**Hand-over after the customer visit: long-endurance survey aircraft**

The customer watches pipelines and coastline from small strips and wants a fixed-wing, twin-boom unmanned aircraft that stays up for a working day. We expect to build 60 a year.

What they need:
- 30 kg at most at take-off, and 8 hours in the air.
- Live 1080p video over 100 km. In flight the camera must see all round, from straight down to the horizon.
- Their own payload: camera 60 × 50 × 88 mm, 0.48 kg; encoder 124 × 76 × 34 mm, 0.5 kg; transmitter 96 × 76 × 48 mm, 0.42 kg.
- Rigged, it stands in a bay 4.5 m wide and 2.3 m deep. Taken apart with hand tools, no piece may be longer than 1.8 m, for the van.
- It rolls off and lands on a paved or rolled strip and steers itself on the ground. It must take a touchdown at 1.5 m/s sink at full mass.
- 4 g in manoeuvres at full mass.
- Propulsion must stop by a switch on the outside, and also when the command signal is lost.
- It works from −10 to +40 °C, stands in full sun and flies through showers.
- Screws and wheel bearings in ISO metric sizes, so that they can be bought near the strip.

Pump petrol and mains power are both at hand on their strips.

Our works and regular suppliers cover machining, sheet metal, casting, injection and rotational moulding, extrusion, laminating, sheet forming, woodwork, laser and water-jet cutting, 3D printing, springs, rubber, painting, and circuit boards.

# The design

**Eight hours decides the power**

Thirty kilograms weighs 294 N. At a lift-to-drag ratio of 12 and 22 m/s I need 25 N of thrust, 0.54 kW, so about 0.9 kW at the shaft with a 60 % propeller. Eight hours take 7.2 kWh. Batteries at 0.2 kWh/kg would weigh 36 kg, more than the whole aircraft. Petrol at 0.6 kg/kWh weighs 4.3 kg. I take a 55 cm³ two-stroke, 3.8 kW at 7,200 rpm (5 N m), driving an 18 × 12 inch propeller directly.

A propeller on the nose would turn in front of the camera and blow exhaust over it, so it goes behind the pod, between booms 1,056 mm apart. The shaft stands 350 mm up, which leaves 121 mm under the 457 mm disc. The engine hangs inverted in the deep tail of the pod.

Electronics and servos draw about 80 W, or 640 Wh a flight. A generator would be lighter, but the engine at the tail needs a counterweight. Two 388 Wh packs in the nose are that weight, and last 776 / 80 = 9.7 h when new and warm; what is left at −10 °C and with age must be worked out.

**A wing that fits the van**

A half wing in one piece, from the pod's side to the tip, is 1,854 mm long: too long. I split it at 572 mm from the centreline, just outboard of the booms, so tail loads never cross that joint. The outer panel with its spar stub is then 1,628 mm. Using the full 4.5 m of span would make it 1,878 mm, so the span stays at 4.0 m. With 1.28 m² and a lift coefficient of 1.5 it stalls near 16 m/s.

At 4 g each outer panel lifts 350 N, acting 1,130 mm out. The joiner, sleeves and outer spars are 7075-T6 tube, which yields near 480 MPa:
- Joiner, 34.7 mm with a 30.7 mm bore, at the face of its block: 350 N × 1.05 m, plus 41 N m from the inner panel, is 409 N m, or 259 MPa. Its pin enters only the front wall, on the neutral axis. A 28.9 mm bore would bring the stress down to 193 MPa, but this one saves 0.16 kg, which pays for the thick sleeves and tank floor.
- Outer spar at the joint: 350 N × 0.558 m = 195 N m, or 168 MPa.
- Sleeve in the inner panel, 39 mm with a 34.8 mm bore: about 127 MPa across its lock-screw holes. These lie at the top and bottom, and their edges see two to three times that, at most 381 MPa. A 38.1 mm sleeve would have 165 MPa there, and three times that is 495 MPa, past yield. This is the wing's weak spot.

Towards the tip the wing becomes too thin for this tube, so from 1,130 mm a 20 mm carbon tube carries on.

Laminated skins would be lighter and need fewer parts behind them, but 18 large shells an aircraft is 1,080 hand lay-ups a year. I form them from ASA sheet instead, 0.9 mm on wing and tail and 1.6 mm on the pod. Forming asks for open shapes that part at the leading edge or the keel. The thin skins then need spruce stringers, laser-cut plywood ribs and tubes for the bending. Compound shapes such as fairings, tips and sockets are sintered PA12, which needs no tools at 60 a year.

**Booms and tail**

At 36.6 m/s, the propeller's pitch speed, the air presses with 820 Pa. I allow 150 N on the stabiliser, 75 N a boom. Each boom is a 30 mm carbon tube with a 0.75 mm wall. A clamp could crush so thin a wall, so two milled clamps grip an aluminium spigot bonded into it. The spigot's weakest place is its 28.3/25 mm tenon at the shoulder: 75 N × 0.83 m = 62 N m gives 71 MPa, against 275 MPa yield.

**Servos**

With 820 Pa over a whole surface, acting 20 mm behind the hinge, the elevator needs 0.86 N m, an aileron 0.67, a flap 0.52 and a rudder 0.32. Steering the nose wheels at a standstill takes about 0.9 N m. One servo type, 2 N m rated and 3 N m at stall, serves all of these and the throttle. Arms and horns are all 24 mm long, so a stalled servo puts 125 N on its rod with the arm square to it, and up to about 160 N at the ends of travel. The surfaces turn on 2 mm wires in bronze bushes. They have no mass balance, so I rely on small play, about 0.3°, and flutter has to be tested.

**Landing without touching the propeller**

The main gear is a 6.35 mm bow of 7075, which I estimate at 10 N/mm a side. At 1.5 m/s the 34 J bend it 58 mm with 580 N on each wheel. It tapers from 116 to 36 mm, which keeps the stress near 216 MPa along each leg; across the bolt holes it is 288 MPa, and their edges see about 1.7 times that, some 490 MPa: past yield, so the bow must be wider there. The bow rocks on rubber bushes, so the screws clamp only their posts. The nose leg slides 30 mm against a spring, (33 + 424) / 2 N × 0.03 m = 6.9 J. Wheels run on 608 and 688 bearings and have no brakes.

In that landing 63 mm remain under the propeller, 375 mm behind the axle, so the flare must stay under 9°.

**A camera that looks past the wheels**

A fixed belly dome either has the nose wheels in its view or hits the ground. So the turret hangs from a 190 mm lead-screw slide and is stowed for take-off and landing. Fully down, the tilt axis is 20 mm below the tyres. The moving mass is about 1.2 kg, 47 N at 4 g, and the slide gives 60 N. The gimbal motors give 0.15 N m; a camera 5 mm out of balance needs 0.024.

**Fuel, heat and leads**

Two rotomoulded 4-litre tanks stand before and behind the joiner. The rear one feeds the front one and empties first, which I estimate moves the balance forward by up to 15 mm, until the front one empties and brings it back. Warming by 20 K pushes out some 150 ml, which a 250 ml catch tank holds. Scoops above and below feed cooling air through the cylinder fins, and a PPSU duct carries it out past the ASA shells.

Wing leads pass through the ribs to a 12-way plug at each joint. Tail leads run inside the booms to blind-mating plugs, whose sockets float 1.2 mm each way. The ignition feed passes an outside switch and a transistor that opens when its signal is lost.

**Building and rigging**

Engine, firewall, floors and frames go together first, located by tabs, and the pod halves close over them. Ribs thread on to the tubes, then come stringers and skins. Each inner panel is slid home while its root fairing's glue is wet, so the wing itself sets the fit. In the field the booms, outer panels and hatches come off with hexagon keys. The servos of the control surfaces come out on their hatches.

**Check against the brief**

- 30 kg: to be weighed. The dry budget is 23 kg, but the formed shells may bring it to about 25.5 kg.
- 8 h: to be tested. In the heavy case 4.5 kg of fuel at 0.55 kg/h gives 8.2 h, with no reserve. Half an hour more takes 8.5 × 0.55 = 4.7 kg, so the dry aircraft must shed 0.2 kg, plus whatever the splash-proofing below adds, but not by thinner wing skins, which the sun already lifts.
- 100 km video: to be tested. The transmitter is rated for it, but over flat ground the aircraft must fly near 600 m.
- View all round: missed astern at 22 m/s; met along the lens's axis only with the turret fully down and the pod level; a wide picture may still show the tyres at its top edge. Beyond 2.5° nose up (20 mm in 456 mm) the main tyres cut the horizon astern, and the wing, set level, needs more than that at 22 m/s. Its incidence or the slide's stroke must grow. With the nose wheels turned fully, only 1.5 mm remains between tyre and turret, so the autopilot holds them straight in flight. At its 78 mm cruise setting the nose gear hides part of the view ahead. A slide that jams low costs the dome on landing and, with the dome 88 mm below the tyres, perhaps the propeller; it needs a release.
- Payload: met; encoder and transmitter have openings of 126 × 78 and 68 × 78 mm, and the camera's corners reach 59 mm in a dome of 66 mm inner radius.
- Bay: met, 4.0 × 2.0 m. Longest piece: met, 1,628 mm.
- 4 g: to be proof-loaded, for the sleeve's holes, whose edges may see 381 of the 480 MPa.
- 1.5 m/s: to be drop-tested, once the bow is widened. The front tank floor is 6 mm thick: at 4 mm it would see about 53 MPa, close to what plywood bears, and 6 mm gives 53 × (4/6)² = 24 MPa.
- Ground steering: met, 0.9 of 2 N m.
- Stopping the engine: met by the outside switch. Loss of the command signal is to be tested: the transistor opens when the autopilot's signal stops, and the autopilot is set to drop it when the radio link fails.
- Weather: missed in showers with the turret fully down, else to be tested. Hatches seal on sponge tape, and the tank and engine bays drain. But with the turret fully down its 144 mm hole in the belly is open, with it stowed partly open, and spray can reach the electronics; in showers it should fly at its cruise setting, where the can shuts the hole to a 4 mm gap. But that setting hides part of the view ahead, so the lead hole on top of the turret, then out in the rain, is closed with silicone sealant, and the electronics need splash-proof housings and sealed plugs. Mass, cooling and room must be worked out: encoder and transmitter pass their openings with 1 mm to spare on each side. 40 K of sun may lift the skins over 1 mm between stringers, whose spacing must be worked out again. The wheels are bare, so the dome needs wiping after a wet run; as nobody can do that after take-off, the nose wheels need mudguards.
- ISO sizes: met for machine screws' threads, tapping screws and wheel bearings; missed for the four wood screws that hold the transmitter. The pan heads of 2.9 mm tapping screws, 2.4 mm high, would press on the battery 2 mm behind it, so countersunk screws of an ISO size, and their hold in the 6 mm plywood, must be worked out. The ISO 4762 list has no M5 × 14, so the joiner blocks are tapped 11 mm deep for M5 × 16. It also ends at M4 × 40 and M5 × 50, so supply of the M4 × 50 and M5 × 70 screws must be settled.
- 60 a year: the processes suit it; not costed.

The model that follows doesn't have the splash-proofing, the saving of 0.2 kg for the fuel reserve, the transmitter's ISO screws, the wider bow, the reworked stringer spacing, the clear view astern, the slide's release or the mudguards yet. All of these hold up its release.

design.py (build123d, millimetres) builds the pieces and their assembly, and ends with product, the parts list, where each made piece names the folder of its shop programs. Its other words: bodies: what moves as one, the first standing still; joins: how the copies of a body hold; joints: a tree, each at 0 in the pose drawn; stops: copies that meet at the end of a range; loops: pins that close a linkage; rolls: how it runs on the floor; springs: their two ends; cables: drawn only; order: each copy with the way it comes from, and how far; show: about six seconds of the product at work; along: threaded on before the wire is fixed; yearly: how many are made in a year; spec: the ratings, loads, sizes and flows of such a product; drives: what moves each axis; tools: tool points with their payload; balances: it walks, flies, swims or balances. Part 1 of 5:

FILE: design.py
"""Twin-boom pusher UAV. x points to the nose, y to the left wing. Left-hand pieces are drawn; right-hand ones are their mirrors."""
import math
from functools import cache

from build123d import *


X, Y, Z = Vector(1, 0, 0), Vector(0, 1, 0), Vector(0, 0, 1)

# ================================================================ sizes
SPAN, NOSE_X, TAIL_X = 4000, 685, -1315
SKIN, POD_WALL = 0.9, 1.6
GLUE, SEAM = 0.15, 0.09  # a bond line; how far each of two bonded halves stands off their parting
BORE_LEAD_IN = 0.6  # the chamfer of a milled bore that a tube slides into
PRINT_WALL = 1.2

# Pod, on the inside of its shell
POD_HALF, POD_TOP, POD_BOTTOM, POD_FULL = 123, 400, 114, 2.35
NOSE_Z, POD_END = 218, -560
DECK_Z, HATCH_SPLIT, HATCH_GAP = 330, 390, 0.8
HATCH_SCREW_X, HATCH_SCREW_Z = (-525, -370, 0, 368, 410, 480), 342
SILL_X, SILL_Z, SILL_T, JOGGLE = (-540, -172, 196, 562), (321, 338), 1.5, 1.4  # a joggled sill in three lengths a side stands up behind the hatches' edges
TAPE_T, TAPE_Z, LIP_X = 2, (331, 337.5), (376, 384, 398)  # sponge tape on it, and on a lip under the seam between the hatches
SCOOP_ROWS = [(-404, 38, 411, 16), (-430, 38, 410, 16), (-465, 35, 405, 16), (-495, 29, 397, 14), (-522, 20, 383, 7)]  # x, half width, middle, half height
AIR_HOLE, AIR_HOLE_R = (-458, 60, 44), 12  # x, length, width
COWL_HOLE, COWL_HOLE_R, COWL_LAP, COWL_T, COWL_SCREWS = (-426, 108, 128), 36, 13, 1.6, [(-378, 59), (-475, 59)]  # the cover under the engine
CHIN_ROWS = [(-360, 38, 124, 26), (-390, 38, 130, 30), (-420, 35, 143, 30), (-450, 26, 160, 22), (-470, 14, 176, 12)]  # its scoop, as SCOOP_ROWS
KEEL_STRIPS, KEEL_STRIP_W, KEEL_STRIP_T = [(-328, -262), (-246, -158), (-43, 166), (427, 521), (580, NOSE_X)], 24, 1  # both pod halves lap on these between the frames

# Wing, in its own frame: the root's leading edge on the y axis, the chord along -x
WING_X, WING_Z = 38, 280
ROOT_Y, JOINT_Y, TIP_Y, PANEL_GAP = 146, 572, 1798, 0.4
ROOT_CHORD, TIP_CHORD, TIP_LEAD = 400, 252, -34
ROOT_CREST, TIP_CREST = (41, 20), (23, 11.5)  # above and below the chord
TIP_ROWS = [(TIP_Y + GLUE, 0, 0, 1), (1826, 0.6, 2, 0.985), (1855, 1.3, 5, 0.96), (1885, 2.2, 8.6, 0.92), (1915, 4, 14, 0.85), (1945, 9, 23, 0.73), (1968, 18, 36, 0.58),
            (1985, 32, 55, 0.42), (1995, 49, 78, 0.26), (SPAN / 2, 72, 106, 0.1)]  # y, off the nose, off the tail, share of the thickness
ROOT_FLARE = [(ROOT_Y - PANEL_GAP, 0), (137, 0.5), (130, 2), (123, 4.6), (110, 7.5)]  # y, growth of the fillet
SPAR_X, SPAR_Z = -113, 7.7
SLEEVE_D, SLEEVE_WALL, SPAR_STOCK, TUBE_WALL, JOINER_WALL, TIP_SPAR_D = 39, 2.5, 34.925, 1.5, 2.1, 20
SPAR_D, SLEEVE_BORE, HONED = 34.7, 34.8, 204  # joiner and spars are ground to size; the sleeves are turned from 40 x 3 tube, and bored and honed this deep from each end
SPAR_LEAD_IN = (0.35, 2)  # rise and length
JOINER_HALF, SPAR_START, SPAR_END, TIP_SPAR_START, TIP_SPAR_END = 340, 372, 1130, 1000, 1830
LOCK_Y, LOCK_HOLE_D = (300, 410), 4.5
PIN_D, PIN_LENGTH, ROOT_PIN, OUTER_PIN = 10, 150, (-300, 108, 6.5), (-247, 548, 7)
PIN_SLOT_L, PIN_FIT = 2, 0.3  # on the pod the pin lies in slots along the chord, so that only the joiner locates the panel that way
PLUG_X, PLUG_Z, PLUG_W, PLUG_H, LEAD_X = -215, 9, 30, 10, -160
INNER_RIBS = [(ROOT_Y, 6), (250, 3), (356, 3), (500, 6), (JOINT_Y - 6, 6)]  # inboard face, thickness
OUTER_RIBS = [(JOINT_Y + PANEL_GAP, 6), (690, 3), (800, 3), (900, 3), (1010, 3), (SPAR_END - 6, 6), (1260, 3), (1380, 3), (1480, 3), (1640, 3), (TIP_Y - 6, 6)]
# Stringers keep the skins from buckling, as a laminate's core would: the skin (1 upper, -1 lower) and the share of the chord
STRINGER_W, STRINGER_H = 4, 6
INNER_STRINGERS = [*((1, share) for share in (0.11, 0.22, 0.35, 0.46, 0.57, 0.68, 0.81)), *((-1, share) for share in (0.1, 0.22, 0.36, 0.49, 0.62, 0.72, 0.85))]
OUTER_SHARES = (0.12, 0.235, 0.36, 0.47, 0.58, 0.68)
LOWER_RUNS = [(0, 2, OUTER_SHARES[3:5]), (3, 7, OUTER_SHARES[3:5]), (0, 7, OUTER_SHARES[2:3]), (8, 10, OUTER_SHARES[2:5])]  # beside the servo bays: first rib, last rib, shares
OUTER_STRINGERS = [*((1, share) for share in OUTER_SHARES), *((-1, share) for share in (*OUTER_SHARES[:2], OUTER_SHARES[-1]))]
NOSE_STRIP, NOSE_STRIP_T, RIB_NOSE = 12, 0.8, 14  # both skins lap on a strip this deep inside each leading edge, and the ribs step in for it

# Booms and fins, in their own frame: the boom's axis passes z = 0 at BOOM_START and rises aft
BOOM_Y, BOOM_Z, BOOM_START, BOOM_RISE = 528, 245, -341, 0.75
BOOM_R, BOOM_END_R, BOOM_DOME = 37, 20, 60
BOOM_TUBE_D, BOOM_TUBE_WALL, BOOM_TUBE = 30, 0.75, (-132, -1150)
ROOT_SPIGOT, ROOT_SPIGOT_IN, ROOT_SPIGOT_BORE, ROOT_SPIGOT_TAPER = 124, 80, 25, (1.2, 5)  # the clamps grip an aluminium spigot that is bonded into the carbon
FORMER_X = (-345, -600, -830, -1140)
CLAMP_X, CLAMP_T, CLAMP_LIFT, CLAMP_SPAN, PINCH_Y, CLAMP_SLIT = (-145, -241), 16, 42.5, (-22, 38), 22, 3.175
FAIRING_STATIONS = [BOOM_START + 0.6, -326, -306, -280, -250, -215, -180, -145, -115, -90, -68, -50, -36, -26, -20, -16]
FIN_FOOT, FIN_TOP, FIN_TIP = 13, 443, 486
FIN_NOSE, FIN_SWEEP, FIN_BLEND = -942, 25, 26  # where the leading edge would cross z = 0; its sweep; the blend into the boom
FIN_ROOT_HALF, FIN_TOP_HALF, FIN_TAIL = 16, 10, TAIL_X + 2.5
CAP_ROWS = [(FIN_TOP + GLUE, 0, 0, 1), (454, 7, 1, 0.96), (464, 17, 4, 0.86), (473, 30, 11, 0.7), (481, 47, 22, 0.48), (484.5, 61, 33, 0.28), (FIN_TIP, 76, 46, 0.1)]
FIN_POST_X, FIN_POST_TOP, FIN_RIB_Z = -1060, 215, (124, 198, 240, 280, 320, 360, 400)
BLISTER = (-1045, 120, 14, 12)  # nose, length, half height, rise

# Stabiliser, in its own frame, as the wing's
STAB_X, STAB_Z, STAB_CHORD, STAB_HALF, STAB_END = -1022, 330, 250, 14, 442
STAB_FLARE = [(484, 0), (494, 0.4), (504, 1.7), (514, 4.4), (524, 8)]
STAB_SPAR_X, STAB_SPAR_D, STAB_SPAR_HALF, STAB_PIN_X, STAB_PIN_D, STAB_LEAD_X = -55, 16, 541, -120, 6, -152
STAB_RIB_Y = (-438, -310, -180, -45, 45, 180, 310, 438)
STAB_SHARES, STAB_STRINGER_H = (0.16, 0.29, 0.42, 0.56), 4  # stringers under both skins

# Control surfaces, in a hinge's frame: the hinge is the y axis, the surface lies along -x, the linkage on -z
FLAP_CHORD, NOSE_R, HINGE_Z, COVE, PROFILE_WALL = 60, 8.5, 5, 5, 0.7
WIRE_D, SLOT_W, HORN_SLOT_W, HORN_SLOT, HORN_T = 2, 6.6, 2.85, (-16, -34), 2.66
PIN_HOLE_D, HINGE_BUSH, BUSH_SEAT_D = 2.03, (3, 5), 3.15  # horns and levers are reamed, and the wire runs in a bush in each lug and one each side of it: 0.3 deg of play in all
FLOATING_SLOT_W = 9.4  # the lug next to the horn locates a surface; in the other slots it is free to grow with heat
HINGE_SPAR_X, HINGE_SPAR_T, CAP_T = 11, 3, 1
LUG_TENON, LUG_MORTISE, RIB_TAB, TENON_L = (6, 4), (6.2, 4.2), 5, 2.8  # lugs and ribs are tenoned into the hinge spars, which lines the hinges up
FLAP_SPAN, AILERON_SPAN, RUDDER_SPAN, RUDDER_CUT = (577, 1108), (1114, 1794), (114, 440), 109
FLAP_SERVO_Y, AILERON_SERVO_Y, RUDDER_SERVO_Z = 850, 1432, 161
ARM_R, ARM_Y, SHORT_LINK, LONG_LINK, CLEVIS_L, ROD_IN = 24, 5, 80, 105, 23, 8
SERVO_AT, SERVO_HOLES = (-10, 7.5, 11.5), [(x, z) for x in (-14, 34) for z in (-5, 5)]  # its shaft on the hatch; standard servo, holes on 48 x 10
POCKET, POCKET_R, HATCH_T, HATCH_SCREWS = (58, 47), 4, 1.5, (49, 38)
FRAME_CROWN, BRACKET_BASE, BRACKET_SCREWS = 900, 2.5, [(-24, -15), (24, -15)]

# Frames of the pod: aft face, thickness
FIREWALL, REAR_SPAR_FRAME, FRONT_SPAR_FRAME, BAY_FRAME, GEAR_FRAME, NOSE_FRAME = (-339, 9), (-105, 6), (-51, 6), (168, 4), (345, 6), (570, 6)
FLOOR_Z, FLOOR_HALF, NOSE_FLOOR_Z, NOSE_FLOOR_HALF, TAB_W, TAB_Y = 158, 60, 190, 54, 24, 28
RAIL, RAIL_Y, TRAY_Z, TRAY_T, TRAY_HALF, TRAY_SCREW_X = 12, 78, 262, 4, 84, (190, 327)
SIDE_WAY = (100, 250)  # y and z of the leads beside the tanks
JOINER_BLOCK, JOINER_BLOCK_T, JOINER_BLOCK_Y, JOINER_BOLT_Z = 48, 16, 72, 20
TANK, TANK_R, TANK_WALL, PAD_T, BUNG_D = (192, 172, 146), 30, 3, 10, 25
TANK_BAYS = [(sum(FRONT_SPAR_FRAME), BAY_FRAME[0]), (sum(FIREWALL), REAR_SPAR_FRAME[0])]
TANK_X = [sum(bay) / 2 for bay in TANK_BAYS]
BUFFER, BUFFER_T, BUFFER_Z = (88, 36), {"Front": 15, "Rear": 20}, 248  # each tank stands between two squeezed foam buffers, clear of all screw heads
CATCH, CATCH_R, CATCH_WALL, CATCH_NIPPLES = (60, 100, 50), 8, 1.5, [(-34, 9), (34, 41)]  # the catch tank in the vent line; y and z of its inlet and its overflow
LIMBER, DRAIN_AT, OUTFALL_Y = (44, 6), [(-125, 14), (-348, 14)], 250  # the tank bay and the engine bay each drain at their lowest point, by a hose that ends far out on the bow
BATTERY, BATTERY_X, STRAP_W, STRAP_T = (79, 108, 96), (524.5, 443), 25, 1.2  # the only supply, for the whole flight

# Engine
PROP_Z, PROP_D, PROP_PITCH, PROP_ANGLE, HUB_X, PROP_T = 350, 457, 305, 26, -568, 18  # an 18 x 12 inch pusher of three blades
PROP_PCD, PILOT_D, PROP_WASHER_T, SPINNER_D, SPINNER_L = 29, 10, 3.42, 50, 44  # hub of 10 mm pilot and four M5
ISOLATOR_L, ENGINE_PLATE_T, ENGINE_GAP, SHIELD_T = 15, 4.76, 55, 1.21
ISOLATORS = [(y, z) for y in (-52, 52) for z in (16, -88)]
ENGINE_BOLTS = [(y, z) for y in (-33, 33) for z in (22, -44)]
PLATE_X = FIREWALL[0] - ISOLATOR_L - ENGINE_PLATE_T
ENGINE_X = PLATE_X - ENGINE_GAP
CYLINDER_X, CARBURETTOR_L, THROTTLE_X, THROTTLE_Y = -44, 41, 36, 21

# Landing gear
NOSE_GEAR_X, NOSE_TYRE, NOSE_WHEEL_Y = 365, (70, 20), 20
MAIN_GEAR_X, MAIN_TYRE, TRACK = -202, (90, 28), 700
BEARINGS = {"688": (16, 5, 10.6), "608": (22, 7, 12.5)}  # outside, width, inner ring; the bore is 8
BEARING_PRESS = 0.016  # N7 seats
HUBS = {"nose": (32, NOSE_TYRE[1], "688"), "main": (46, MAIN_TYRE[1], "608")}
AXLE_D, BOW_T, BOW_R, BOW_TOP, BOW_WIDTH, BOW_END, AXLE_COLLAR = 8, 6.35, 50.8, 108, 116, 36, 8
GEAR_BOLT_X, GEAR_BOLT_Y, GEAR_BAR, GEAR_BAR_Z, GEAR_BAR_L = 33, 50, 15.875, 132, 120
POST_D, POST_SPIGOT_D, POST_BORE = 22, 10, 6.6  # the screws clamp the posts alone; the bow rocks on them between rubber bushes
BUSH_FLANGE, BUSH_COLLAR, BUSH_SQUEEZE = 5, (13, 3), 0.5
GEAR_BOLTS = [(x, y) for x in (-GEAR_BOLT_X, GEAR_BOLT_X) for y in (-GEAR_BOLT_Y, GEAR_BOLT_Y)]
MAIN_GEAR_FRAMES, MAIN_GEAR_FRAME_TOP, FLOOR_WAIST = [(MAIN_GEAR_X - 58, 12), (MAIN_GEAR_X + 46, 12)], 232, 32
BOW_HALF = TRACK / 2 - MAIN_TYRE[1] / 2 - AXLE_COLLAR
STRUT_D, LEG_D, STRUT_Z, BLOCK_Z, BLOCK_H, BLOCK_BOLT_Y = 16, 10, (130, 210.2), (135, 192), 18, 15
FOOT_D, FOOT_Z, LEG_TOP, CROSS_PIN_Z, STROKE, SPIGOT_AF = 18, (25, 46), 172, 160, 30, 8

# Camera gimbal and electronics
# The turret is drawn stowed, as for take-off and landing. In flight a slide lowers it: by LIFT_CRUISE the lens is clear of the belly and the can shuts the hole,
# and at full stroke the lens looks ahead from under the nose wheels.
CAMERA_X, TILT_Z, CAMERA, TURRET_R, TURRET_WALL, TURRET_HOLE_D = 254, 170, (60, 50, 88), 68, 2, 144
LIFT_Y, LIFT_Z, LIFT_STROKE, LIFT_CRUISE, LIFT_ARM_Z, LIFT_ARM_T, DAMPER, DAMPER_PCD = -58, (134, 370), 190, 78, 247, 4.76, (12, 10), 80
MOTOR_D, MOTOR_BASE, MOTOR_L, MOTOR_PCD, YOKE_T, YOKE_Y, YOKE_W = 40, 6, 20, 24, 4.76, 51, 38
BOARD, BOARD_T, BOARD_R, BOARD_AT, BOARD_LIFT = (150, 84), 1.6, 3, (258, 24), 12
BOARD_HOLES = [(side * x, y) for side in (-1, 1) for x, y in ((70, 37), (70, -37), (24, -14))]
SWITCH_AT, PITOT_AT, AERIAL_AT, VENT_AT, NOSE_INLET_AT = (215, 225), (300, 236), (200, 75), (-318, 72), (620, 22)
MASTER_AT, CHARGE_AT, FILLER_AT = (385, 275), (440, 225), (110, 312)


def between(a, b, share):
    return a + (b - a) * share


def span_share(y):
    return (y - ROOT_Y) / (TIP_Y - ROOT_Y)


def trailing_edge(y):
    return between(-ROOT_CHORD, TIP_LEAD - TIP_CHORD, span_share(y))


HINGE_SWEEP = math.degrees(math.atan2(trailing_edge(TIP_Y) - trailing_edge(ROOT_Y), TIP_Y - ROOT_Y))
DROOP = math.degrees(math.atan2(HINGE_Z, FLAP_CHORD))
RUDDER_X, ELEVATOR_X = FIN_TAIL + FLAP_CHORD, FLAP_CHORD - STAB_CHORD
WING, BOOM, STAB = Pos(WING_X, 0, WING_Z), Pos(0, BOOM_Y, BOOM_Z), Pos(STAB_X, 0, STAB_Z)
JOINER_X, JOINER_Z, ROOT_PIN_X, ROOT_PIN_Z = WING_X + SPAR_X, WING_Z + SPAR_Z, WING_X + ROOT_PIN[0], WING_Z + ROOT_PIN[2]


def on_boom(x):
    """The place on the boom's axis at x, in the boom's frame, with its own x along the axis."""
    return Pos(x, 0, (BOOM_START - x) * math.tan(math.radians(BOOM_RISE))) * Rot(0, BOOM_RISE, 0)


def boom_radius(x):
    return between(BOOM_R, BOOM_END_R, (x - BOOM_START) / (TAIL_X + BOOM_DOME - BOOM_START))


def wing_hinge(y):
    return Pos(trailing_edge(y) + FLAP_CHORD, y, HINGE_Z) * Rot(0, 0, -HINGE_SWEEP)


def stab_hinge(y):
    return Pos(ELEVATOR_X, y, 0)


def fin_hinge(z):
    return Pos(RUDDER_X, 0, z) * Rot(-90, 0, 0)


def spot(place, x=0, y=0, z=0):
    return (place * Pos(x, y, z)).position


def way(place, direction):
    return spot(place, *direction) - place.position


def facing(point, normal, across=None):
    """A place whose z looks along normal."""
    return Location(Plane(origin=point, z_dir=normal, x_dir=across))


def block(x0, x1, y0, y1, z0, z1):
    return Solid.make_box(abs(x1 - x0), abs(y1 - y0), abs(z1 - z0), Plane((min(x0, x1), min(y0, y1), min(z0, z1))))


def peg(d, start, end):
    """A cylinder from one point to another."""
    run = Vector(end) - Vector(start)
    return Solid.make_cylinder(d / 2, run.length, Plane(origin=start, z_dir=run))


# ================================================================ the moulded surfaces
def half_foil(d, length, crest, at_hinge):
    """Height of one side of an aerofoil, d behind its nose: a NACA nose to the crest at 30 %, a cubic to the hinge line, then a straight wedge."""
    front, hinge, slope = 0.3 * length, length - FLAP_CHORD, (1.5 * SEAM - at_hinge) / FLAP_CHORD
    if d <= front:
        s = d / length
        return crest * (0.2969 * s ** 0.5 - 0.126 * s - 0.3516 * s ** 2 + 0.2843 * s ** 3 - 0.1015 * s ** 4) / 0.10003
    if d >= hinge:
        return at_hinge + slope * (d - hinge)
    t = (d - front) / (hinge - front)
    return between(crest, at_hinge, t * t * (3 - 2 * t)) + slope * (hinge - front) * t * t * (t - 1)


def wing_face(side):
    """The inside of the upper (1) or lower (-1) wing skin; u runs from nose to tail."""
    def at(u, y):
        ends = [Vector(lead - SKIN - (c - SKIN) * u * u, y, side * half_foil((c - SKIN) * u * u, c - SKIN, crest[side < 0] - SKIN, NOSE_R - SKIN + side * HINGE_Z))
                for lead, c, crest in ((0, ROOT_CHORD, ROOT_CREST), (TIP_LEAD, TIP_CHORD, TIP_CREST))]
        return between(*ends, span_share(y))
    return at


def stab_face(side):
    length = STAB_CHORD - SKIN
    return lambda u, y: Vector(-SKIN - length * u * u, y, side * half_foil(length * u * u, length, STAB_HALF - SKIN, NOSE_R - SKIN))


def fin_face(side):
    def at(u, z):
        length = FIN_NOSE - z * math.tan(math.radians(FIN_SWEEP)) - FIN_TAIL - SKIN
        blend = FIN_BLEND * math.exp((BOOM_R - z) / 17)
        half = half_foil(length * u * u, length, between(FIN_ROOT_HALF, FIN_TOP_HALF, z / FIN_TOP) - SKIN, NOSE_R - SKIN)
        return Vector(FIN_TAIL + length * (1 - u * u) + blend * (1 - u * u) ** 4, side * (half + SEAM * u ** 4), z)
    return at


def closing(x, start, end, power, root):
    """1 up to start, falling to 0 at end."""
    return (1 - min(max((x - start) / (end - start), 0), 1) ** power) ** (1 / root)


def pod_face(u, x):
    """The inside of the pod; u runs from the keel (0) up the left side to the crown (1) and down the right (2)."""
    tip = NOSE_X - POD_WALL
    half = POD_HALF * closing(x, 60, tip, 2.3, 1.85) * closing(x, -170, -578, 3.6, 2.4)
    top = NOSE_Z + (POD_TOP - NOSE_Z) * closing(x, 20, tip, 2.45, 1.62) - 45 * (1 - closing(x, -200, -580, 3.6, 2))
    keel = NOSE_Z - (NOSE_Z - POD_BOTTOM) * closing(x, 100, tip, 3.1, 1.9) + 240 * (1 - closing(x, -170, -582, 3.1, 2))
    across, up = math.sin(math.pi * u), -math.cos(math.pi * u)
    reach = (abs(across) ** POD_FULL + abs(up) ** POD_FULL) ** (-1 / POD_FULL)
    return Vector(x, half * across * reach, (top + keel) / 2 + (top - keel) / 2 * up * reach)


def surface(face, u, v, hand):
    """A point of a surface, its outward normal, and its way onward for each millimetre of v."""
    back = max(u - 1e-4, 0)
    along, onward = face(back + 2e-4 if u else 1e-7, v) - face(back, v), (face(u, v + 0.005) - face(u, v - 0.005)) * 100
    return face(u, v), along.normalized().cross(onward).normalized() * hand, onward


def ring(face, v, wall, hand, axis, count=16, end=1, level=False):
    """Points round section v, wall outside the surface; level lets the section move out with a closing end."""
    points = [(p + normal * wall, onward) for p, normal, onward in (surface(face, end * k / count, v, hand) for k in range(count + 1))]
    plane = sum(p.dot(axis) for p, _ in points) / len(points) if level else v
    return [p + onward * (plane - p.dot(axis)) for p, onward in points]


def curve(points, square):
    """A spline through a ring, which leaves the parting along square."""
    first = (points[1] - points[0]) * 2 - (points[2] - points[0]) * 0.5
    last = (points[-1] - points[-2]) * 2 - (points[-1] - points[-3]) * 0.5
    return Edge.make_spline(points, [square * first.dot(square), last], parameters=list(range(len(points))), scale=False)


def foil_axes(face):
    """The way of the span, and of the thickness."""
    return (Z, Y) if face is fin_face else (Y, Z)


def foil_rings(face, v, wall):
    span, _ = foil_axes(face)
    upper, lower = (ring(face(side), v, wall, side if face is fin_face else -side, span) for side in (1, -1))
    nose = X * upper[0].X + span * v
    return [[nose, *upper[1:]], [nose, *lower[1:]]]


def foil_wire(upper, lower, square):
    return Wire([curve(upper, square), Edge.make_line(upper[-1], lower[-1]), curve(lower, square)])


def solve(function, value, low, high):
    """Where a function that only rises or only falls takes this value."""
    rising = function(high) > function(low)
    for _ in range(24):
        middle = (low + high) / 2
        low, high = (middle, high) if (function(middle) < value) == rising else (low, middle)
    return middle


def inside(face, side, x, v):
    """How far the inside of that skin lies from the chord, at x in section v."""
    return face(side)(solve(lambda u: face(side)(u, v).X, x, 0, 1), v).dot(foil_axes(face)[1])


def foil_body(face, stations, wall):
    """The whole wing, stabiliser or fin through these stations, wall outside the inside of its skins."""
    return Solid.make_loft([foil_wire(*foil_rings(face, v, wall), foil_axes(face)[1]) for v in stations], len(stations) == 2)


def foil_skin(face, side, start, end):
    """One skin of the wing or the stabiliser, from the seam at its nose to its trailing edge."""
    wires = []
    for y in (start, end):
        inner, outer = ([r[0] + Z * side * SEAM, *r[1:]] for r in (foil_rings(face, y, wall)[side < 0] for wall in (0, SKIN)))
        wires.append(Wire([curve(inner, Z), Edge.make_line(inner[-1], outer[-1]), curve(outer, Z), Edge.make_line(outer[0], inner[0])]))
    return Solid.make_loft(wires, True)


def flared(face, rows):
    """A root that swells into a fillet, most at its nose."""
    wires = []
    for y, grow in rows:
        sides = [[between(p, q, 1 - 0.85 * (k / 16) ** 4) - X * grow * (k / 16) ** 4 for k, (p, q) in enumerate(zip(plain, grown))]
                 for plain, grown in zip(foil_rings(face, y, SKIN), foil_rings(face, y, SKIN + grow))]
        wires.append(foil_wire(*sides, Z))
    return Solid.make_loft(wires)


def tip_body(face, v, rows, wall=0):
    """A rounded tip that grows from section v; with wall, the room in it."""
    span, up = foil_axes(face)
    rings = foil_rings(face, v, SKIN)
    nose, wires = rings[0][0].X, []
    for at, off_nose, off_tail, share in rows:
        front, rear = nose - off_nose - 2 * wall, rings[0][-1].X + off_tail
        lift, count = 4 * (1 - share) * (face is wing_face), 15 if wall else 17
        sides = [[X * between(front, rear, (p.X - nose) / (r[-1].X - nose)) + span * at + up * (p.dot(up) * share + lift - side * wall * min(k / 2, 1))
                  for k, p in enumerate(r[:count])] for side, r in zip((1, -1), rings)]
        wires.append(foil_wire(*sides, up))
    return Solid.make_loft(wires)


POD_STATIONS = [-568, -561, -551, -537, -520, -498, -470, -435, -395, -350, -300, -245, -185, -120, -50, 20, 90, 160, 228, 293, 355, 412, 464, 510, 551,
                586, 615, 638, 656, 668, 676, 680.5, 682.6, 683.3]
FIN_STATIONS = [FIN_FOOT, 20, 28, 38, 50, 65, 85, 110, 140, 175, 215, 260, 305, 355, 405, FIN_TOP + 12]


def pod_wire(x, wall):
    return Wire([Edge.make_spline(ring(pod_face, x, wall, 1, X, 32, 2, level=x > 580)[:-1], periodic=True, parameters=list(range(33)))])


def pod_section(x, wall):
    """Seen from ahead, flat on XY."""
    return Plane.YZ.offset(x).to_local_coords(Face(pod_wire(x, wall)))


@cache
def pod_body(wall):
    """The pod as one solid, wall outside the inside of its shell."""
    return Solid.make_loft([pod_wire(x, wall) for x in POD_STATIONS])


def on_pod(x, u):
    """A place on the outside of the pod, its z along the normal."""
    point, normal, onward = surface(pod_face, u, x, 1)
    return facing(point + normal * POD_WALL, normal, onward - normal * onward.dot(normal))


def pod_side(x, z):
    return on_pod(x, solve(lambda u: pod_face(u, x).Z, z, 0, 1))


def pod_belly(x, y):
    return on_pod(x, solve(lambda u: pod_face(u, x).Y, y, 0, 0.5))


@cache
def boom_body(wall):
    """Boom and fin as one solid, wall outside the inside of their shells."""
    grow, front, tail = wall - SKIN, 12, TAIL_X - BOOM_START
    with BuildPart() as body:
        with BuildSketch(Plane(on_boom(BOOM_START))):
            with BuildLine():
                dome = (tail + BOOM_DOME, -BOOM_END_R - grow)
                Polyline((tail - grow, 0), (front, 0), (front, -boom_radius(BOOM_START + front) - grow), dome)
                Spline(dome, (tail + 13 - 0.45 * grow, -13 - 0.9 * grow), (tail - grow, 0), tangents=[(-1, 0.02), (0, 1)])
            make_face()
        revolve(axis=Axis(on_boom(BOOM_START).position, way(on_boom(BOOM_START), X)))
        add(foil_body(fin_face, FIN_STATIONS, wall))
    return body.part


def egg(x, half, bottom, middle, top):
    """A section of two half ellipses across x."""
    points = [Vector(x, half * math.sin(t), middle + (top - middle if math.cos(t) < 0 else middle - bottom) * -math.cos(t)) for t in (k * math.pi / 10 for k in range(20))]
    return Wire([Edge.make_spline(points, periodic=True, parameters=list(range(21)))])


def plate(sketch, thickness):
    """A flat piece, about its middle plane."""
    with BuildPart() as flat:
        extrude(sketch, thickness / 2, both=True)
    return flat.part


def tube(d, wall, length):
    """A length of tube along z from 0."""
    with BuildPart() as stock:
        with BuildSketch():
            Circle(d / 2)
            if wall:
                Circle(d / 2 - wall, mode=Mode.SUBTRACT)
        extrude(amount=length)
    return stock.part


def turned(outline):
    """A piece turned about z from its half section, as (radius, z)."""
    with BuildPart() as piece:
        with BuildSketch(Plane.XZ):
            with BuildLine():
                Polyline(*outline, close=True)
            make_face()
        revolve(axis=Axis.Z)
    return piece.part


def right(left):
    return mirror(left, Plane.XZ)


# ================================================================ servo places
@cache
def servo_place(face, v, link):
    """A servo hatch in the frame of the hinge at v: it lies flush in the skin, and its servo's shaft stands link away from the hinge."""
    hinge = {wing_face: wing_hinge, stab_face: stab_hinge, fin_face: fin_hinge}[face](v)
    span, up = foil_axes(face)

    def skin(x, y=0):
        point = spot(hinge, x, y)
        return inside(face, -1, point.X, point.dot(span)) - point.dot(up)

    middle = link - SERVO_AT[0]
    slope = (skin(middle + 30) - skin(middle - 30)) / 60
    reach = [(x, y) for x in (-POCKET[0] / 2 - 7, 0, POCKET[0] / 2 + 7) for y in (-POCKET[1] / 2 - 7, POCKET[1] / 2 + 7)]
    level = max(skin(middle + x, y) - slope * x - x * x / 2 / FRAME_CROWN for x, y in reach) - SKIN
    place = Pos(middle, 0, level) * Rot(0, -math.degrees(math.atan(slope)), 0)
    shaft = spot(place, *SERVO_AT)
    return Pos(math.sqrt(link ** 2 - shaft.Z ** 2) - shaft.X, 0, 0) * place


def pocket_outline(face, v, link):
    """The window for a servo hatch, as the router sees it: its middle, and its turn."""
    hinge = {wing_face: wing_hinge, stab_face: stab_hinge, fin_face: fin_hinge}[face](v)
    return hinge * Pos(servo_place(face, v, link).position.X, 0, 0)


def cut_pocket(place):
    with BuildSketch(Plane(place)) as window:
        RectangleRounded(*POCKET, POCKET_R)
    return window.sketch


# ================================================================ wing
CLAMP_WINDOW = (CLAMP_T + 4, 56, 3.4)  # length, width, corner
CLAMP_WINDOW_Y, LOCK_ACCESS_D, BOOM_LEAD_D = BOOM_Y + 4, 10, 14
TAIL_TRIM = 0.6


def aft_of(hinge, x):
    """All that lies behind x in a hinge's frame."""
    return hinge * block(x - 200, x, -2000, 2000, -100, 100)


@cache
def inner_skin(side):
    with BuildPart() as skin:
        add(foil_skin(wing_face, side, ROOT_Y, JOINT_Y))
        add(aft_of(wing_hinge(ROOT_Y), TAIL_TRIM - FLAP_CHORD), mode=Mode.SUBTRACT)
        if side < 0:
            with BuildSketch():
                with Locations(*[(x - WING_X, CLAMP_WINDOW_Y) for x in CLAMP_X]):
                    RectangleRounded(*CLAMP_WINDOW)
                with Locations(*[(SPAR_X, y) for y in LOCK_Y]):
                    Circle(LOCK_ACCESS_D / 2)
                with Locations((LEAD_X + 5, BOOM_Y)):
                    Circle(BOOM_LEAD_D / 2)
            extrude(amount=-40, mode=Mode.SUBTRACT)
    return skin.part


WING_POCKETS = [(wing_face, y, SHORT_LINK) for y in (FLAP_SERVO_Y, AILERON_SERVO_Y)]


@cache
def outer_skin(side):
    with BuildPart() as skin:
        add(foil_skin(wing_face, side, JOINT_Y + PANEL_GAP, TIP_Y))
        add(aft_of(wing_hinge(JOINT_Y), COVE), mode=Mode.SUBTRACT)
        if side < 0:
            for pocket in WING_POCKETS:
                extrude(cut_pocket(pocket_outline(*pocket)), -40, mode=Mode.SUBTRACT)
    return skin.part


def make_inner_top_skin_left():
    return inner_skin(1)


def make_inner_bottom_skin_left():
    return inner_skin(-1)


def make_outer_top_skin_left():
    return outer_skin(1)


def make_outer_bottom_skin_left():
    return outer_skin(-1)


def foil_room(face, v, wall):
    """Section v of the room between two skins, wall outside their inside, flat on XY."""
    up = foil_axes(face)[1]
    rings = [[Vector(p.X, p.dot(up)) for p in r] for r in foil_rings(face, v, wall)]
    rings = [r[:1 + max(k for k, (p, q) in enumerate(zip(*rings)) if p.Y - q.Y > 0.3)] for r in rings]
    return Face(foil_wire(*rings, Y))


def rib_outline(face, v, aft, front=None):
    """The room between two skins less a bond line, back to aft: from front, or from a nose that steps in for the nose strip."""
    step = face(1)(0, v).X - RIB_NOSE
    with BuildSketch() as nose:
        add(foil_room(face, v, -2 * GLUE - NOSE_STRIP_T))
        split(bisect_by=Plane.YZ.offset(step - 1), keep=Keep.TOP)
    with BuildSketch() as outline:
        add(foil_room(face, v, -GLUE))
        split(bisect_by=Plane.YZ.offset(front or step), keep=Keep.BOTTOM)
        if not front:
            add(nose.sketch)
        split(bisect_by=Plane.YZ.offset(aft), keep=Keep.TOP)
    return outline.sketch


NOSES = {"Inner": (wing_face, ROOT_Y + 1, JOINT_Y - 1), "Outer": (wing_face, JOINT_Y + 1, TIP_Y - 1), "Stabiliser": (stab_face, 1 - STAB_END, STAB_END - 1),
         "Fin": (fin_face, 145, FIN_TOP - 1)}


def nose_line(name):
    """The place of a nose strip, with its y along the leading edge and its x ahead, and the strip's length."""
    face, *ends = NOSES[name]
    (start, end), normal = (face(1)(0, v) for v in ends), X.cross(foil_axes(face)[0])
    return facing(start, normal, (end - start).cross(normal)), (end - start).length


def nose_body(name, wall):
    """The front of the aerofoil, wall outside the inside of its skins, in the strip's frame."""
    face, start, end = NOSES[name]
    wires = [foil_wire(*(r[:9] for r in foil_rings(face, v, wall)), foil_axes(face)[1]) for v in (start - 20, end + 20)]
    return nose_line(name)[0].inverse() * Solid.make_loft(wires, True)


@cache
def make_nose_strip(name):
    with BuildPart() as strip:
        add(nose_body(name, -GLUE) & block(-NOSE_STRIP, 5, 0, nose_line(name)[1], -40, 40))
        add(nose_body(name, -GLUE - NOSE_STRIP_T), mode=Mode.SUBTRACT)
    return strip.part


# The aerofoil, the skins and shares, both ends and the height of each length of stringer
STRINGERS = {"Inner stringer": (wing_face, INNER_STRINGERS, ROOT_Y + 1, sum(INNER_RIBS[3]) - 1, STRINGER_H),
             "Outer stringer": (wing_face, OUTER_STRINGERS, JOINT_Y + 2, TIP_Y - 2, STRINGER_H),
             **{f"Lower stringer {k}": (wing_face, [(-1, share) for share in shares], max(OUTER_RIBS[first][0], JOINT_Y + 2), min(sum(OUTER_RIBS[last]), TIP_Y - 2), STRINGER_H)
                for k, (first, last, shares) in enumerate(LOWER_RUNS, 1)},
             "Stabiliser stringer": (stab_face, [*((1, share) for share in STAB_SHARES), (-1, STAB_SHARES[0])], 1 - STAB_END, STAB_END - 1, STAB_STRINGER_H),
             "Short stabiliser stringer": (stab_face, [(-1, share) for share in STAB_SHARES[1:]], STAB_RIB_Y[4] - 2, STAB_END - 1, STAB_STRINGER_H)}


def stringer_place(name, side, share, y=None):
    """A stringer's axis at y, or at its middle: z runs along it, and x out through its skin."""
    face, _, start, end, height = STRINGERS[name]
    middle, u = (start + end) / 2, math.sqrt(share)
    _, normal, onward = surface(face(side), u, middle, -side)
    return facing(face(side)(u, y or middle) - normal * (GLUE + height / 2), onward, normal)


def make_stringer(name):
    *_, start, end, height = STRINGERS[name]
    with BuildPart() as strip:
        Box(height, STRINGER_W, end - start)
    return strip.part


def stringer_notches(face, y):
    """Where the stringers cross a rib at y, in its sketch; each place's x points out through the skin."""
    places = [stringer_place(name, *row, y) for name, (on, rows, start, end, _) in STRINGERS.items() if on is face and start < y < end for row in rows]
    return [Pos(place.position.X, place.position.Z) * Rot(0, 0, math.degrees(math.atan2(way(place, X).Z, way(place, X).X))) for place in places]


def clamp_screw(x):
    """Where a boom clamp's screws pass the ribs, in the wing's frame."""
    point = spot(BOOM * on_boom(x), z=CLAMP_LIFT) - WING.position
    return point.X, point.Z


def wing_rib(y, thickness):
    outer = y > JOINT_Y
    aft = trailing_edge(y + thickness) + (FLAP_CHORD + HINGE_SPAR_X + HINGE_SPAR_T + 0.1 if outer else 26)
    spar = TIP_SPAR_D if y > SPAR_END else SPAR_D if outer else SLEEVE_D
    holes = [(SPAR_X, SPAR_Z, spar + 0.3)]
    holes += [(x, z, PIN_D + 0.2) for x, start, z in (ROOT_PIN, OUTER_PIN) if start < y < start + PIN_LENGTH]
    if BOOM_Y - 40 < y < JOINT_Y + 1:
        holes += [(*clamp_screw(x), 11 if outer else 5.5) for x in CLAMP_X]
    plug = y == ROOT_Y or abs(y - JOINT_Y) < 7
    taken = holes + [(PLUG_X, PLUG_Z, PLUG_W)] * plug
    notches = stringer_notches(wing_face, y + thickness / 2)
    largest = 14 if BOOM_Y - 40 < y < JOINT_Y else ROOT_CHORD  # the ribs that carry a boom keep their webs
    for x in (SPAR_X + 46, LEAD_X, PLUG_X, PLUG_X - 45, PLUG_X - 80):
        top, bottom = (inside(wing_face, side, x, y) for side in (1, -1))
        d = int(min(largest, top - bottom - 11, 2 * (x - aft - 8), *(2 * (abs(x - hx) - 7) - hd for hx, _, hd in taken),
                    *(2 * (notch.position - Vector(x, (top + bottom) / 2)).length - STRINGER_H - 9 for notch in notches)))
        if d >= 10:
            holes.append((x, (top + bottom) / 2, d))
            taken.append(holes[-1])
    with BuildSketch() as rib:
        add(rib_outline(wing_face, y + thickness, aft))
        for x, z, d in holes:
            with Locations((x, z)):
                Circle(d / 2, mode=Mode.SUBTRACT)
        if plug:
            with Locations((PLUG_X, PLUG_Z)):
                Rectangle(PLUG_W + 0.3, PLUG_H + 0.3, mode=Mode.SUBTRACT)
        for notch in notches:
            with Locations(notch * Pos(1, 0)):
                Rectangle(STRINGER_H + 2 + 2 * GLUE, STRINGER_W + 2 * GLUE + thickness / 25, mode=Mode.SUBTRACT)
        if (y, thickness) in OUTER_RIBS[1:-1]:
            with Locations((aft, HINGE_Z)):
                Rectangle(2 * TENON_L, RIB_TAB)
    return plate(rib.sketch, thickness)


def make_inner_rib(number):
    return wing_rib(*INNER_RIBS[number - 1])


def make_outer_rib(number):
    return wing_rib(*OUTER_RIBS[number - 1])


HINGE_SPAR_SPAN = (JOINT_Y + 2, TIP_Y - 0.5)


def make_wing_hinge_spar():
    """Along the hinge line; its sketch's x runs outboard and its y up."""
    length = (HINGE_SPAR_SPAN[1] - HINGE_SPAR_SPAN[0]) / math.cos(math.radians(HINGE_SWEEP))
    ends = [[inside(wing_face, side, trailing_edge(y) + FLAP_CHORD + HINGE_SPAR_X, y) - HINGE_Z - side * SEAM for y in HINGE_SPAR_SPAN] for side in (-1, 1)]
    with BuildSketch() as strip:
        Polygon((0, ends[0][0]), (length, ends[0][1]), (length, ends[1][1]), (0, ends[1][0]), align=None)
        with Locations(*[(along_hinge((HINGE_SPAR_SPAN[0], span[0])) + y, 0) for kind, span in (("Flap", FLAP_SPAN), ("Aileron", AILERON_SPAN)) for y in SURFACES[kind][2]]):
            Rectangle(*LUG_MORTISE, mode=Mode.SUBTRACT)
        for y, thickness in OUTER_RIBS[1:-1]:
            with Locations((along_hinge((HINGE_SPAR_SPAN[0], y + thickness / 2)) + (HINGE_SPAR_X + HINGE_SPAR_T / 2) * math.tan(math.radians(HINGE_SWEEP)), 0)):
                Rectangle(thickness + 0.5, RIB_TAB + 0.2, mode=Mode.SUBTRACT)
    return plate(strip.sketch, HINGE_SPAR_T)


def sliding_tube(d, bore, length, holes, socket=False):
    """A tube with a lead-in at each end, in the bore if it is the socket; its lock holes are (z, where they start across it, where they end)."""
    rise, run = SPAR_LEAD_IN
    fit, end, plain = (bore / 2, bore / 2 + rise, d / 2) if socket else (d / 2, d / 2 - rise, bore / 2)
    with BuildPart() as spar:
        half = [(plain, 0), (end, 0), (fit, run), *[(fit, HONED), (d / 2 - SLEEVE_WALL, HONED)] * socket]
        add(turned(half + [(r, length - z) for r, z in half[::-1]]))
        add([peg(LOCK_HOLE_D, (*start, z), (*stop, z)) for z, start, stop in holes], mode=Mode.SUBTRACT)
    return spar.part


# Where the joiner's bending is greatest, at its blocks, it is drilled in the front wall only, on the neutral axis
UPWARD, FROM_AHEAD = ((0, SLEEVE_D / 2), (0, -SLEEVE_D / 2)), ((SLEEVE_D / 2, 0), (SPAR_D / 4, 0))
JOINER_HOLES = [(JOINER_HALF + side * y, *run) for side in (-1, 1) for y, run in ((LOCK_Y[0], UPWARD), (JOINER_BLOCK_Y, FROM_AHEAD))]
SLEEVE_HOLES, SPAR_HOLES = [(y - ROOT_Y, *UPWARD) for y in LOCK_Y], [(LOCK_Y[1] - SPAR_START, *UPWARD)]
SPAR_BORE = SPAR_STOCK - 2 * TUBE_WALL


def make_wing_joiner():
    return sliding_tube(SPAR_D, SPAR_STOCK - 2 * JOINER_WALL, 2 * JOINER_HALF, JOINER_HOLES)


def make_spar_sleeve():
    return sliding_tube(SLEEVE_D, SLEEVE_BORE, JOINT_Y - ROOT_Y, SLEEVE_HOLES, socket=True)


def make_outer_spar():
    return sliding_tube(SPAR_D, SPAR_BORE, SPAR_END - SPAR_START, SPAR_HOLES)


def make_spar_ring():
    with BuildSketch() as centring:
        Circle(SPAR_BORE / 2 - GLUE)
        Circle(TIP_SPAR_D / 2 + GLUE, mode=Mode.SUBTRACT)
    return plate(centring.sketch, 6)


def make_tip_spar():
    return tube(TIP_SPAR_D, 1, TIP_SPAR_END - TIP_SPAR_START)


def make_incidence_pin():
    return tube(PIN_D, 1.5, PIN_LENGTH)


COLLAR_T, COLLAR_BELOW, COLLAR_ABOVE = 9.53, 24, 27.5


def collar_outline():
    with BuildSketch() as outline:
        Circle(COLLAR_BELOW + 1.5)
        with Locations((0, COLLAR_ABOVE / 2)):
            Rectangle(14, COLLAR_ABOVE)
        split(bisect_by=Plane.XZ.offset(COLLAR_BELOW), keep=Keep.BOTTOM)
        Circle(SLEEVE_D / 2 + 0.15, mode=Mode.SUBTRACT)
    return outline.sketch


def make_lock_collar():
    """Bonded on the sleeve; its screw pins the tube that slides in."""
    with BuildPart() as collar:
        add(plate(collar_outline(), COLLAR_T))
        add([peg(LOCK_HOLE_D, (0, 0, 0), (0, -40, 0)), peg(4, (0, 0, 0), (0, 40, 0))], mode=Mode.SUBTRACT)
    return collar.part


@cache
def make_wing_tip_left():
    with BuildPart() as tip:
        add(tip_body(wing_face, TIP_Y, TIP_ROWS))
        add(tip_body(wing_face, TIP_Y, [(TIP_Y + 1.8, *TIP_ROWS[0][1:]), *TIP_ROWS[1:-2]], PRINT_WALL), mode=Mode.SUBTRACT)
        add(peg(TIP_SPAR_D + 3.4, (SPAR_X, TIP_Y + 1, SPAR_Z), (SPAR_X, TIP_SPAR_END, SPAR_Z)))
        add(peg(TIP_SPAR_D + 0.4, (SPAR_X, TIP_Y - 1, SPAR_Z), (SPAR_X, TIP_SPAR_END + 1, SPAR_Z)), mode=Mode.SUBTRACT)
        add([peg(18, (x, TIP_Y - 1, 5.5), (x, TIP_Y + 3, 5.5)) for x in (SPAR_X + 40, SPAR_X - 45)], mode=Mode.SUBTRACT)
    return tip.part


def pin_slot(wall, start, end):
    """Round the root's incidence pin, in the wing's frame."""
    return facing((ROOT_PIN[0], 0, ROOT_PIN[2]), Y, X) * oval((PIN_D + PIN_FIT + PIN_SLOT_L, PIN_D + PIN_FIT), wall, start, end)


@cache
def root_fairing():
    """The fillet between pod and wing, in the wing's frame; hollow toward the pod."""
    face = ROOT_Y - PANEL_GAP
    with BuildPart() as room:
        add(foil_body(wing_face, [100, face - 1.6], -0.1) & block(-340, 0, 0, 200, -50, 50))
        add([peg(SPAR_D + 5, (SPAR_X, 90, SPAR_Z), (SPAR_X, 150, SPAR_Z)), pin_slot(3, 90, 150),
             block(PLUG_X - PLUG_W / 2 - 2, PLUG_X + PLUG_W / 2 + 2, 136, 150, PLUG_Z - PLUG_H / 2 - 2, PLUG_Z + PLUG_H / 2 + 2),
             block(FAIRING_SPLIT - 1.6, FAIRING_SPLIT + 1.6, 90, 150, -50, 50)], mode=Mode.SUBTRACT)
    with BuildPart() as fairing:
        add(flared(wing_face, ROOT_FLARE))
        add(WING.inverse() * pod_body(POD_WALL + GLUE), mode=Mode.SUBTRACT)
        add(room.part, mode=Mode.SUBTRACT)
        add([peg(SPAR_D + 0.4, (SPAR_X, 90, SPAR_Z), (SPAR_X, 150, SPAR_Z)), pin_slot(0, 90, 150),
             block(PLUG_X - PLUG_W / 2 - 0.15, PLUG_X + PLUG_W / 2 + 0.15, 130, 150, PLUG_Z - PLUG_H / 2 - 0.15, PLUG_Z + PLUG_H / 2 + 0.15)], mode=Mode.SUBTRACT)
    return fairing.part


FAIRING_SPLIT = -262  # longer than the printer, so in two lengths


@cache
def make_root_fairing_left():
    return root_fairing() & block(FAIRING_SPLIT + SEAM, 50, 0, 200, -60, 60)


@cache
def make_root_fairing_tail_left():
    return root_fairing() & block(-450, FAIRING_SPLIT - SEAM, 0, 200, -60, 60)


CLAMP_RING, CLAMP_LUG, CLAMP_NECK, CLAMP_THREAD = 20, (28, 11), 13, 13
CLAMP_BORE, CLAMP_BOSS, CLAMP_TIE = BOOM_TUBE_D + 0.15, (14, 24), (sum(CLAMP_SPAN) / 2, CLAMP_LIFT)  # the boss takes the boom's lock screw
CLAMP_GAP = CLAMP_X[0] - CLAMP_X[1] - CLAMP_T


def clamp_outline():
    """Seen from ahead: x is outboard, y up, the boom at the origin."""
    with BuildSketch() as outline:
        Circle(CLAMP_RING)
        with Locations((CLAMP_LUG[0] / 2, 0)):
            Rectangle(CLAMP_LUG[0], 2 * CLAMP_LUG[1])
        with Locations((0, CLAMP_LIFT / 2)):
            Rectangle(2 * CLAMP_NECK, CLAMP_LIFT)
        with Locations((sum(CLAMP_SPAN) / 2, CLAMP_LIFT)):
            Rectangle(CLAMP_SPAN[1] - CLAMP_SPAN[0], 12)
        Rectangle(*CLAMP_BOSS, align=(Align.CENTER, Align.MAX))
        fillet([v for v in outline.vertices() if abs(v.X) < 17 and v.Y > 1 - CLAMP_BOSS[1]], 3.5)
    return outline.sketch


def make_boom_clamp():
    with BuildPart() as clamp:
        add(plate(clamp_outline(), CLAMP_T))
        Cylinder(CLAMP_BORE / 2, CLAMP_T, mode=Mode.SUBTRACT)
        chamfer([edge for edge in clamp.edges().filter_by(GeomType.CIRCLE) if abs(edge.radius - CLAMP_BORE / 2) < 0.01], BORE_LEAD_IN)
        add([peg(4, (0, 0, 0), (0, -40, 0)), peg(4.5, (*CLAMP_TIE, -20), (*CLAMP_TIE, 20))], mode=Mode.SUBTRACT)
        add(block(0, 40, -CLAMP_SLIT / 2, CLAMP_SLIT / 2, -20, 20), mode=Mode.SUBTRACT)
        add([peg(4.5, (PINCH_Y, 0, 0), (PINCH_Y, -20, 0)), peg(4, (PINCH_Y, 0, 0), (PINCH_Y, CLAMP_LUG[1] + 3, 0))], mode=Mode.SUBTRACT)
        add([peg(5, (end, CLAMP_LIFT, 0), (end + depth, CLAMP_LIFT, 0)) for end, depth in zip(CLAMP_SPAN, (CLAMP_THREAD, -CLAMP_THREAD))], mode=Mode.SUBTRACT)
    return clamp.part

def make_clamp_spacer():
    """Holds the two clamps of a boom square and in line."""
    with BuildPart() as post:
        with BuildSketch():
            RegularPolygon(3.5, 6, major_radius=False)
        extrude(amount=CLAMP_GAP)
        add([peg(4, *ends) for ends in CLAMP_SPACER_THREADS], mode=Mode.SUBTRACT)
    return post.part


CLAMP_SPACER_THREADS = [((0, 0, 0), (0, 0, 12)), ((0, 0, CLAMP_GAP), (0, 0, CLAMP_GAP - 12))]
SOCKET_WEB_X, SOCKET_WEB_T, SOCKET_NECK, SOCKET_FLOAT = BOOM_TUBE[0] + 20, 6, (22, 12), 1.2  # the boom's socket floats in its web, and its mouth finds the plug
CLAMP_SEAT_Z, CLAMP_SEAT_PLAY = -21.5, (0.2, 1)  # a seat round each clamp's boss locates the fairing; its play along the boom at the front and the rear one


@cache
def make_boom_fairing_left():
    """The boom's nose under the wing, in the boom's frame; it holds the socket that the boom plugs into, and the pinch and lock screws are reached through it."""
    top, wall = WING_Z - BOOM_Z - 1.4, 2

    def section(x, inset=0):
        full = closing(x, -135, -13, 2, 1.6)
        half, bottom = BOOM_R * full, between(30, -BOOM_R, full)
        lip = half - full - 22 * (min(x + 240, 0) / 100) ** 2
        middle = min(bottom + BOOM_R, top - 7)
        side = [((half - inset) * math.sin(t), middle - (middle - bottom - inset) * math.cos(t)) for t in (k * math.pi / 8 for k in range(5))]
        side += [(between(half, lip, s * s) - inset * (1 + s * (half - lip) / 20), between(middle, top, s ** 0.8) + inset * (s == 1) / 4) for s in (0.55, 1)]
        points = [Vector(x, -y, z) for y, z in side[:0:-1]] + [Vector(x, y, z) for y, z in side]
        return Wire([Edge.make_spline(points, parameters=list(range(len(points)))), Edge.make_line(points[-1], points[0])])

    with BuildPart() as room:
        add(Solid.make_loft([section(x, wall) for x in (BOOM_START - 1, *FAIRING_STATIONS[1:-3])]))
        add([on_boom(SOCKET_WEB_X) * block(-SOCKET_WEB_T / 2, SOCKET_WEB_T / 2, -50, 50, -50, 13), block(BOOM_START - 5, BOOM_START + 22, -50, 50, top - 7, 50)], mode=Mode.SUBTRACT)
        add([on_boom(x) * block(-CLAMP_T / 2 - 3.5, CLAMP_T / 2 + 3.5, -CLAMP_BOSS[0] / 2 - 3, CLAMP_BOSS[0] / 2 + 3, -50, CLAMP_SEAT_Z) for x in CLAMP_X], mode=Mode.SUBTRACT)
    with BuildPart() as fairing:
        add(Solid.make_loft([section(x) for x in FAIRING_STATIONS]))
        add(room.part, mode=Mode.SUBTRACT)
        add(BOOM.inverse() * WING * foil_body(wing_face, [BOOM_Y - 60, BOOM_Y + 60], SKIN + 0.18), mode=Mode.SUBTRACT)
        add([on_boom(x) * peg(9, (0, y, 0), (0, y, -60)) for x, y in (*((x, PINCH_Y) for x in CLAMP_X), (CLAMP_X[0], 0))], mode=Mode.SUBTRACT)
        add([on_boom(SOCKET_WEB_X) * peg(12, (-5, y, -4), (5, y, -4)) for y in (-23, 23)], mode=Mode.SUBTRACT)
        with BuildSketch(Plane(on_boom(SOCKET_WEB_X) * facing((0, 0, 0), X, Y))):
            Rectangle(*(size + 2 * SOCKET_FLOAT for size in SOCKET_NECK))
        extrude(amount=SOCKET_WEB_T, both=True, mode=Mode.SUBTRACT)
        for x, play in zip(CLAMP_X, CLAMP_SEAT_PLAY):
            for depth, height, taper in ((3, 3, 0), (0.7, 0.8, -45)):
                with BuildSketch(Plane(on_boom(x) * Pos(0, 0, CLAMP_SEAT_Z - depth))):
                    Rectangle(CLAMP_T + 2 * play, CLAMP_BOSS[0] + 2 * CLAMP_SEAT_PLAY[0])
                extrude(amount=height, taper=taper, mode=Mode.SUBTRACT)
    return fairing.part


def make_wing_socket():
    """Twelve-way panel socket; it mates along +z."""
    with BuildPart() as socket:
        Box(PLUG_W, PLUG_H, 13, align=(Align.CENTER, Align.CENTER, Align.MAX))
        Box(PLUG_W - 4, PLUG_H - 3.6, 7, align=(Align.CENTER, Align.CENTER, Align.MAX), mode=Mode.SUBTRACT)
    return socket.part


def make_wing_plug():
    with BuildPart() as plug:
        Box(PLUG_W, PLUG_H, 12, align=(Align.CENTER, Align.CENTER, Align.MIN))
        Box(PLUG_W - 4.5, PLUG_H - 4.1, 6.5, align=(Align.CENTER, Align.CENTER, Align.MAX))
        chamfer(plug.edges().group_by(Axis.Z)[0], 0.6)
    return plug.part


# ================================================================ control surfaces and their linkage
def surface_tail(wall=0):
    return -FLAP_CHORD + 12 * wall, SKIN + 1.5 * SEAM + 0.5 * wall


def surface_lean(wall=0):
    tail, half = surface_tail(wall)
    return math.asin((NOSE_R - wall) / math.hypot(tail, half)) - math.atan2(half, -tail)


def surface_outline(wall=0):
    """The section of every control surface: a round nose on the hinge, and a wedge."""
    radius, (tail, half), lean = NOSE_R - wall, surface_tail(wall), surface_lean(wall)
    x, y = -radius * math.sin(lean), radius * math.cos(lean)
    with BuildSketch() as outline:
        with BuildLine():
            ThreePointArc((x, -y), (radius, 0), (x, y))
            Polyline((x, y), (tail, half), (tail, -half), (x, -y))
        make_face()
    return outline.sketch


def surface_section():
    with BuildSketch() as cells:
        add(surface_outline(PROFILE_WALL))
        Rectangle(PROFILE_WALL, 30, mode=Mode.SUBTRACT)
        Circle(BUSH_SEAT_D / 2 + PROFILE_WALL, mode=Mode.SUBTRACT)
    with BuildSketch() as section:
        add(surface_outline())
        add(cells.sketch, mode=Mode.SUBTRACT)
        Circle(BUSH_SEAT_D / 2, mode=Mode.SUBTRACT)
    return section.sketch


def along_hinge(span):
    return (span[1] - span[0]) / math.cos(math.radians(HINGE_SWEEP))


HORN_Y = SERVO_AT[1] + ARM_Y
# length, mitre, the slots of its hinges and of its horn from the inboard end (the top of a rudder)
SURFACES = {"Flap": (along_hinge(FLAP_SPAN), HINGE_SWEEP, (45, 245, 485), along_hinge((FLAP_SPAN[0], FLAP_SERVO_Y)) + HORN_Y),
            "Aileron": (along_hinge(AILERON_SPAN), HINGE_SWEEP, (45, 260, 440, 635), along_hinge((AILERON_SPAN[0], AILERON_SERVO_Y)) + HORN_Y),
            "Elevator": (2 * STAB_END - 6, 0, (45, 310, 2 * STAB_END - 316, 2 * STAB_END - 51), STAB_END - 3 + HORN_Y),
            "Rudder": (RUDDER_SPAN[1] - RUDDER_SPAN[0], 0, (30, 160, 305), RUDDER_SPAN[1] - RUDDER_SERVO_Z + HORN_Y)}
SLOT_END = -3.6
WEDGE = math.degrees(surface_lean())  # the slots stand square to the lower face


def hinge_slots(name):
    """The place and the width of each."""
    *_, hinges, horn = SURFACES[name]
    locating = min(hinges, key=lambda y: abs(y - horn))
    return [(y, SLOT_W if y == locating else FLOATING_SLOT_W) for y in hinges]


def control_surface(name):
    length, mitre, _, horn = SURFACES[name]
    with BuildPart() as piece:
        extrude(Plane.XZ.offset(20) * surface_section(), length + 40, dir=Y)
        for y, keep in ((0, Keep.TOP), (length, Keep.BOTTOM)):
            split(bisect_by=Plane(Pos(0, y, 0) * Rot(0, 0, mitre) * Rot(-90, 0, 0)), keep=keep)
        with BuildSketch(Plane(Rot(0, WEDGE, 0))):
            for y, width in hinge_slots(name):
                with Locations((SLOT_END + 10, y)):
                    SlotCenterToCenter(20, width)
            with Locations((sum(HORN_SLOT) / 2, horn)):
                SlotCenterToCenter(HORN_SLOT[0] - HORN_SLOT[1], HORN_SLOT_W)
        extrude(amount=12, both=True, mode=Mode.SUBTRACT)
    return piece.part


def make_flap():
    return control_surface("Flap")


def make_aileron():
    return control_surface("Aileron")


def make_elevator():
    return control_surface("Elevator")


def make_rudder():
    return control_surface("Rudder")


def make_surface_end():
    with BuildSketch() as cap:
        add(surface_outline())
        Circle(1.4, mode=Mode.SUBTRACT)
    return plate(cap.sketch, CAP_T)


def make_horn_block():
    """Bonded in the hollow of a surface, it spreads the horn's load over both walls."""
    with BuildPart() as filler:
        extrude(Plane.XZ * surface_outline(PROFILE_WALL + GLUE), 8, both=True)
        add(block(HORN_SLOT[1] - 6, HORN_SLOT[0] + 6, -10, 10, -10, 10), mode=Mode.INTERSECT)
        add(block(HORN_SLOT[1], HORN_SLOT[0], -HORN_T / 2 - GLUE, HORN_T / 2 + GLUE, -10, 10), mode=Mode.SUBTRACT)
    return filler.part


def horn_outline():
    front, rear = HORN_SLOT[0] - 0.3, HORN_SLOT[1] + 0.3
    with BuildSketch() as horn:
        with BuildLine():
            Polyline((2.4, 3.2 - ARM_R), (front, -8.5), (front, 6.6), (rear, 4.1), (rear, -6), (-2, -3.46 - ARM_R))
            ThreePointArc((-2, -3.46 - ARM_R), (3.46, -2 - ARM_R), (2.4, 3.2 - ARM_R))
        make_face()
    return horn.sketch


def make_horn():
    """Bonded through its slot and block; the pin lies straight under the hinge."""
    return pierced(horn_outline(), HORN_T, [(0, -ARM_R, PIN_HOLE_D)])
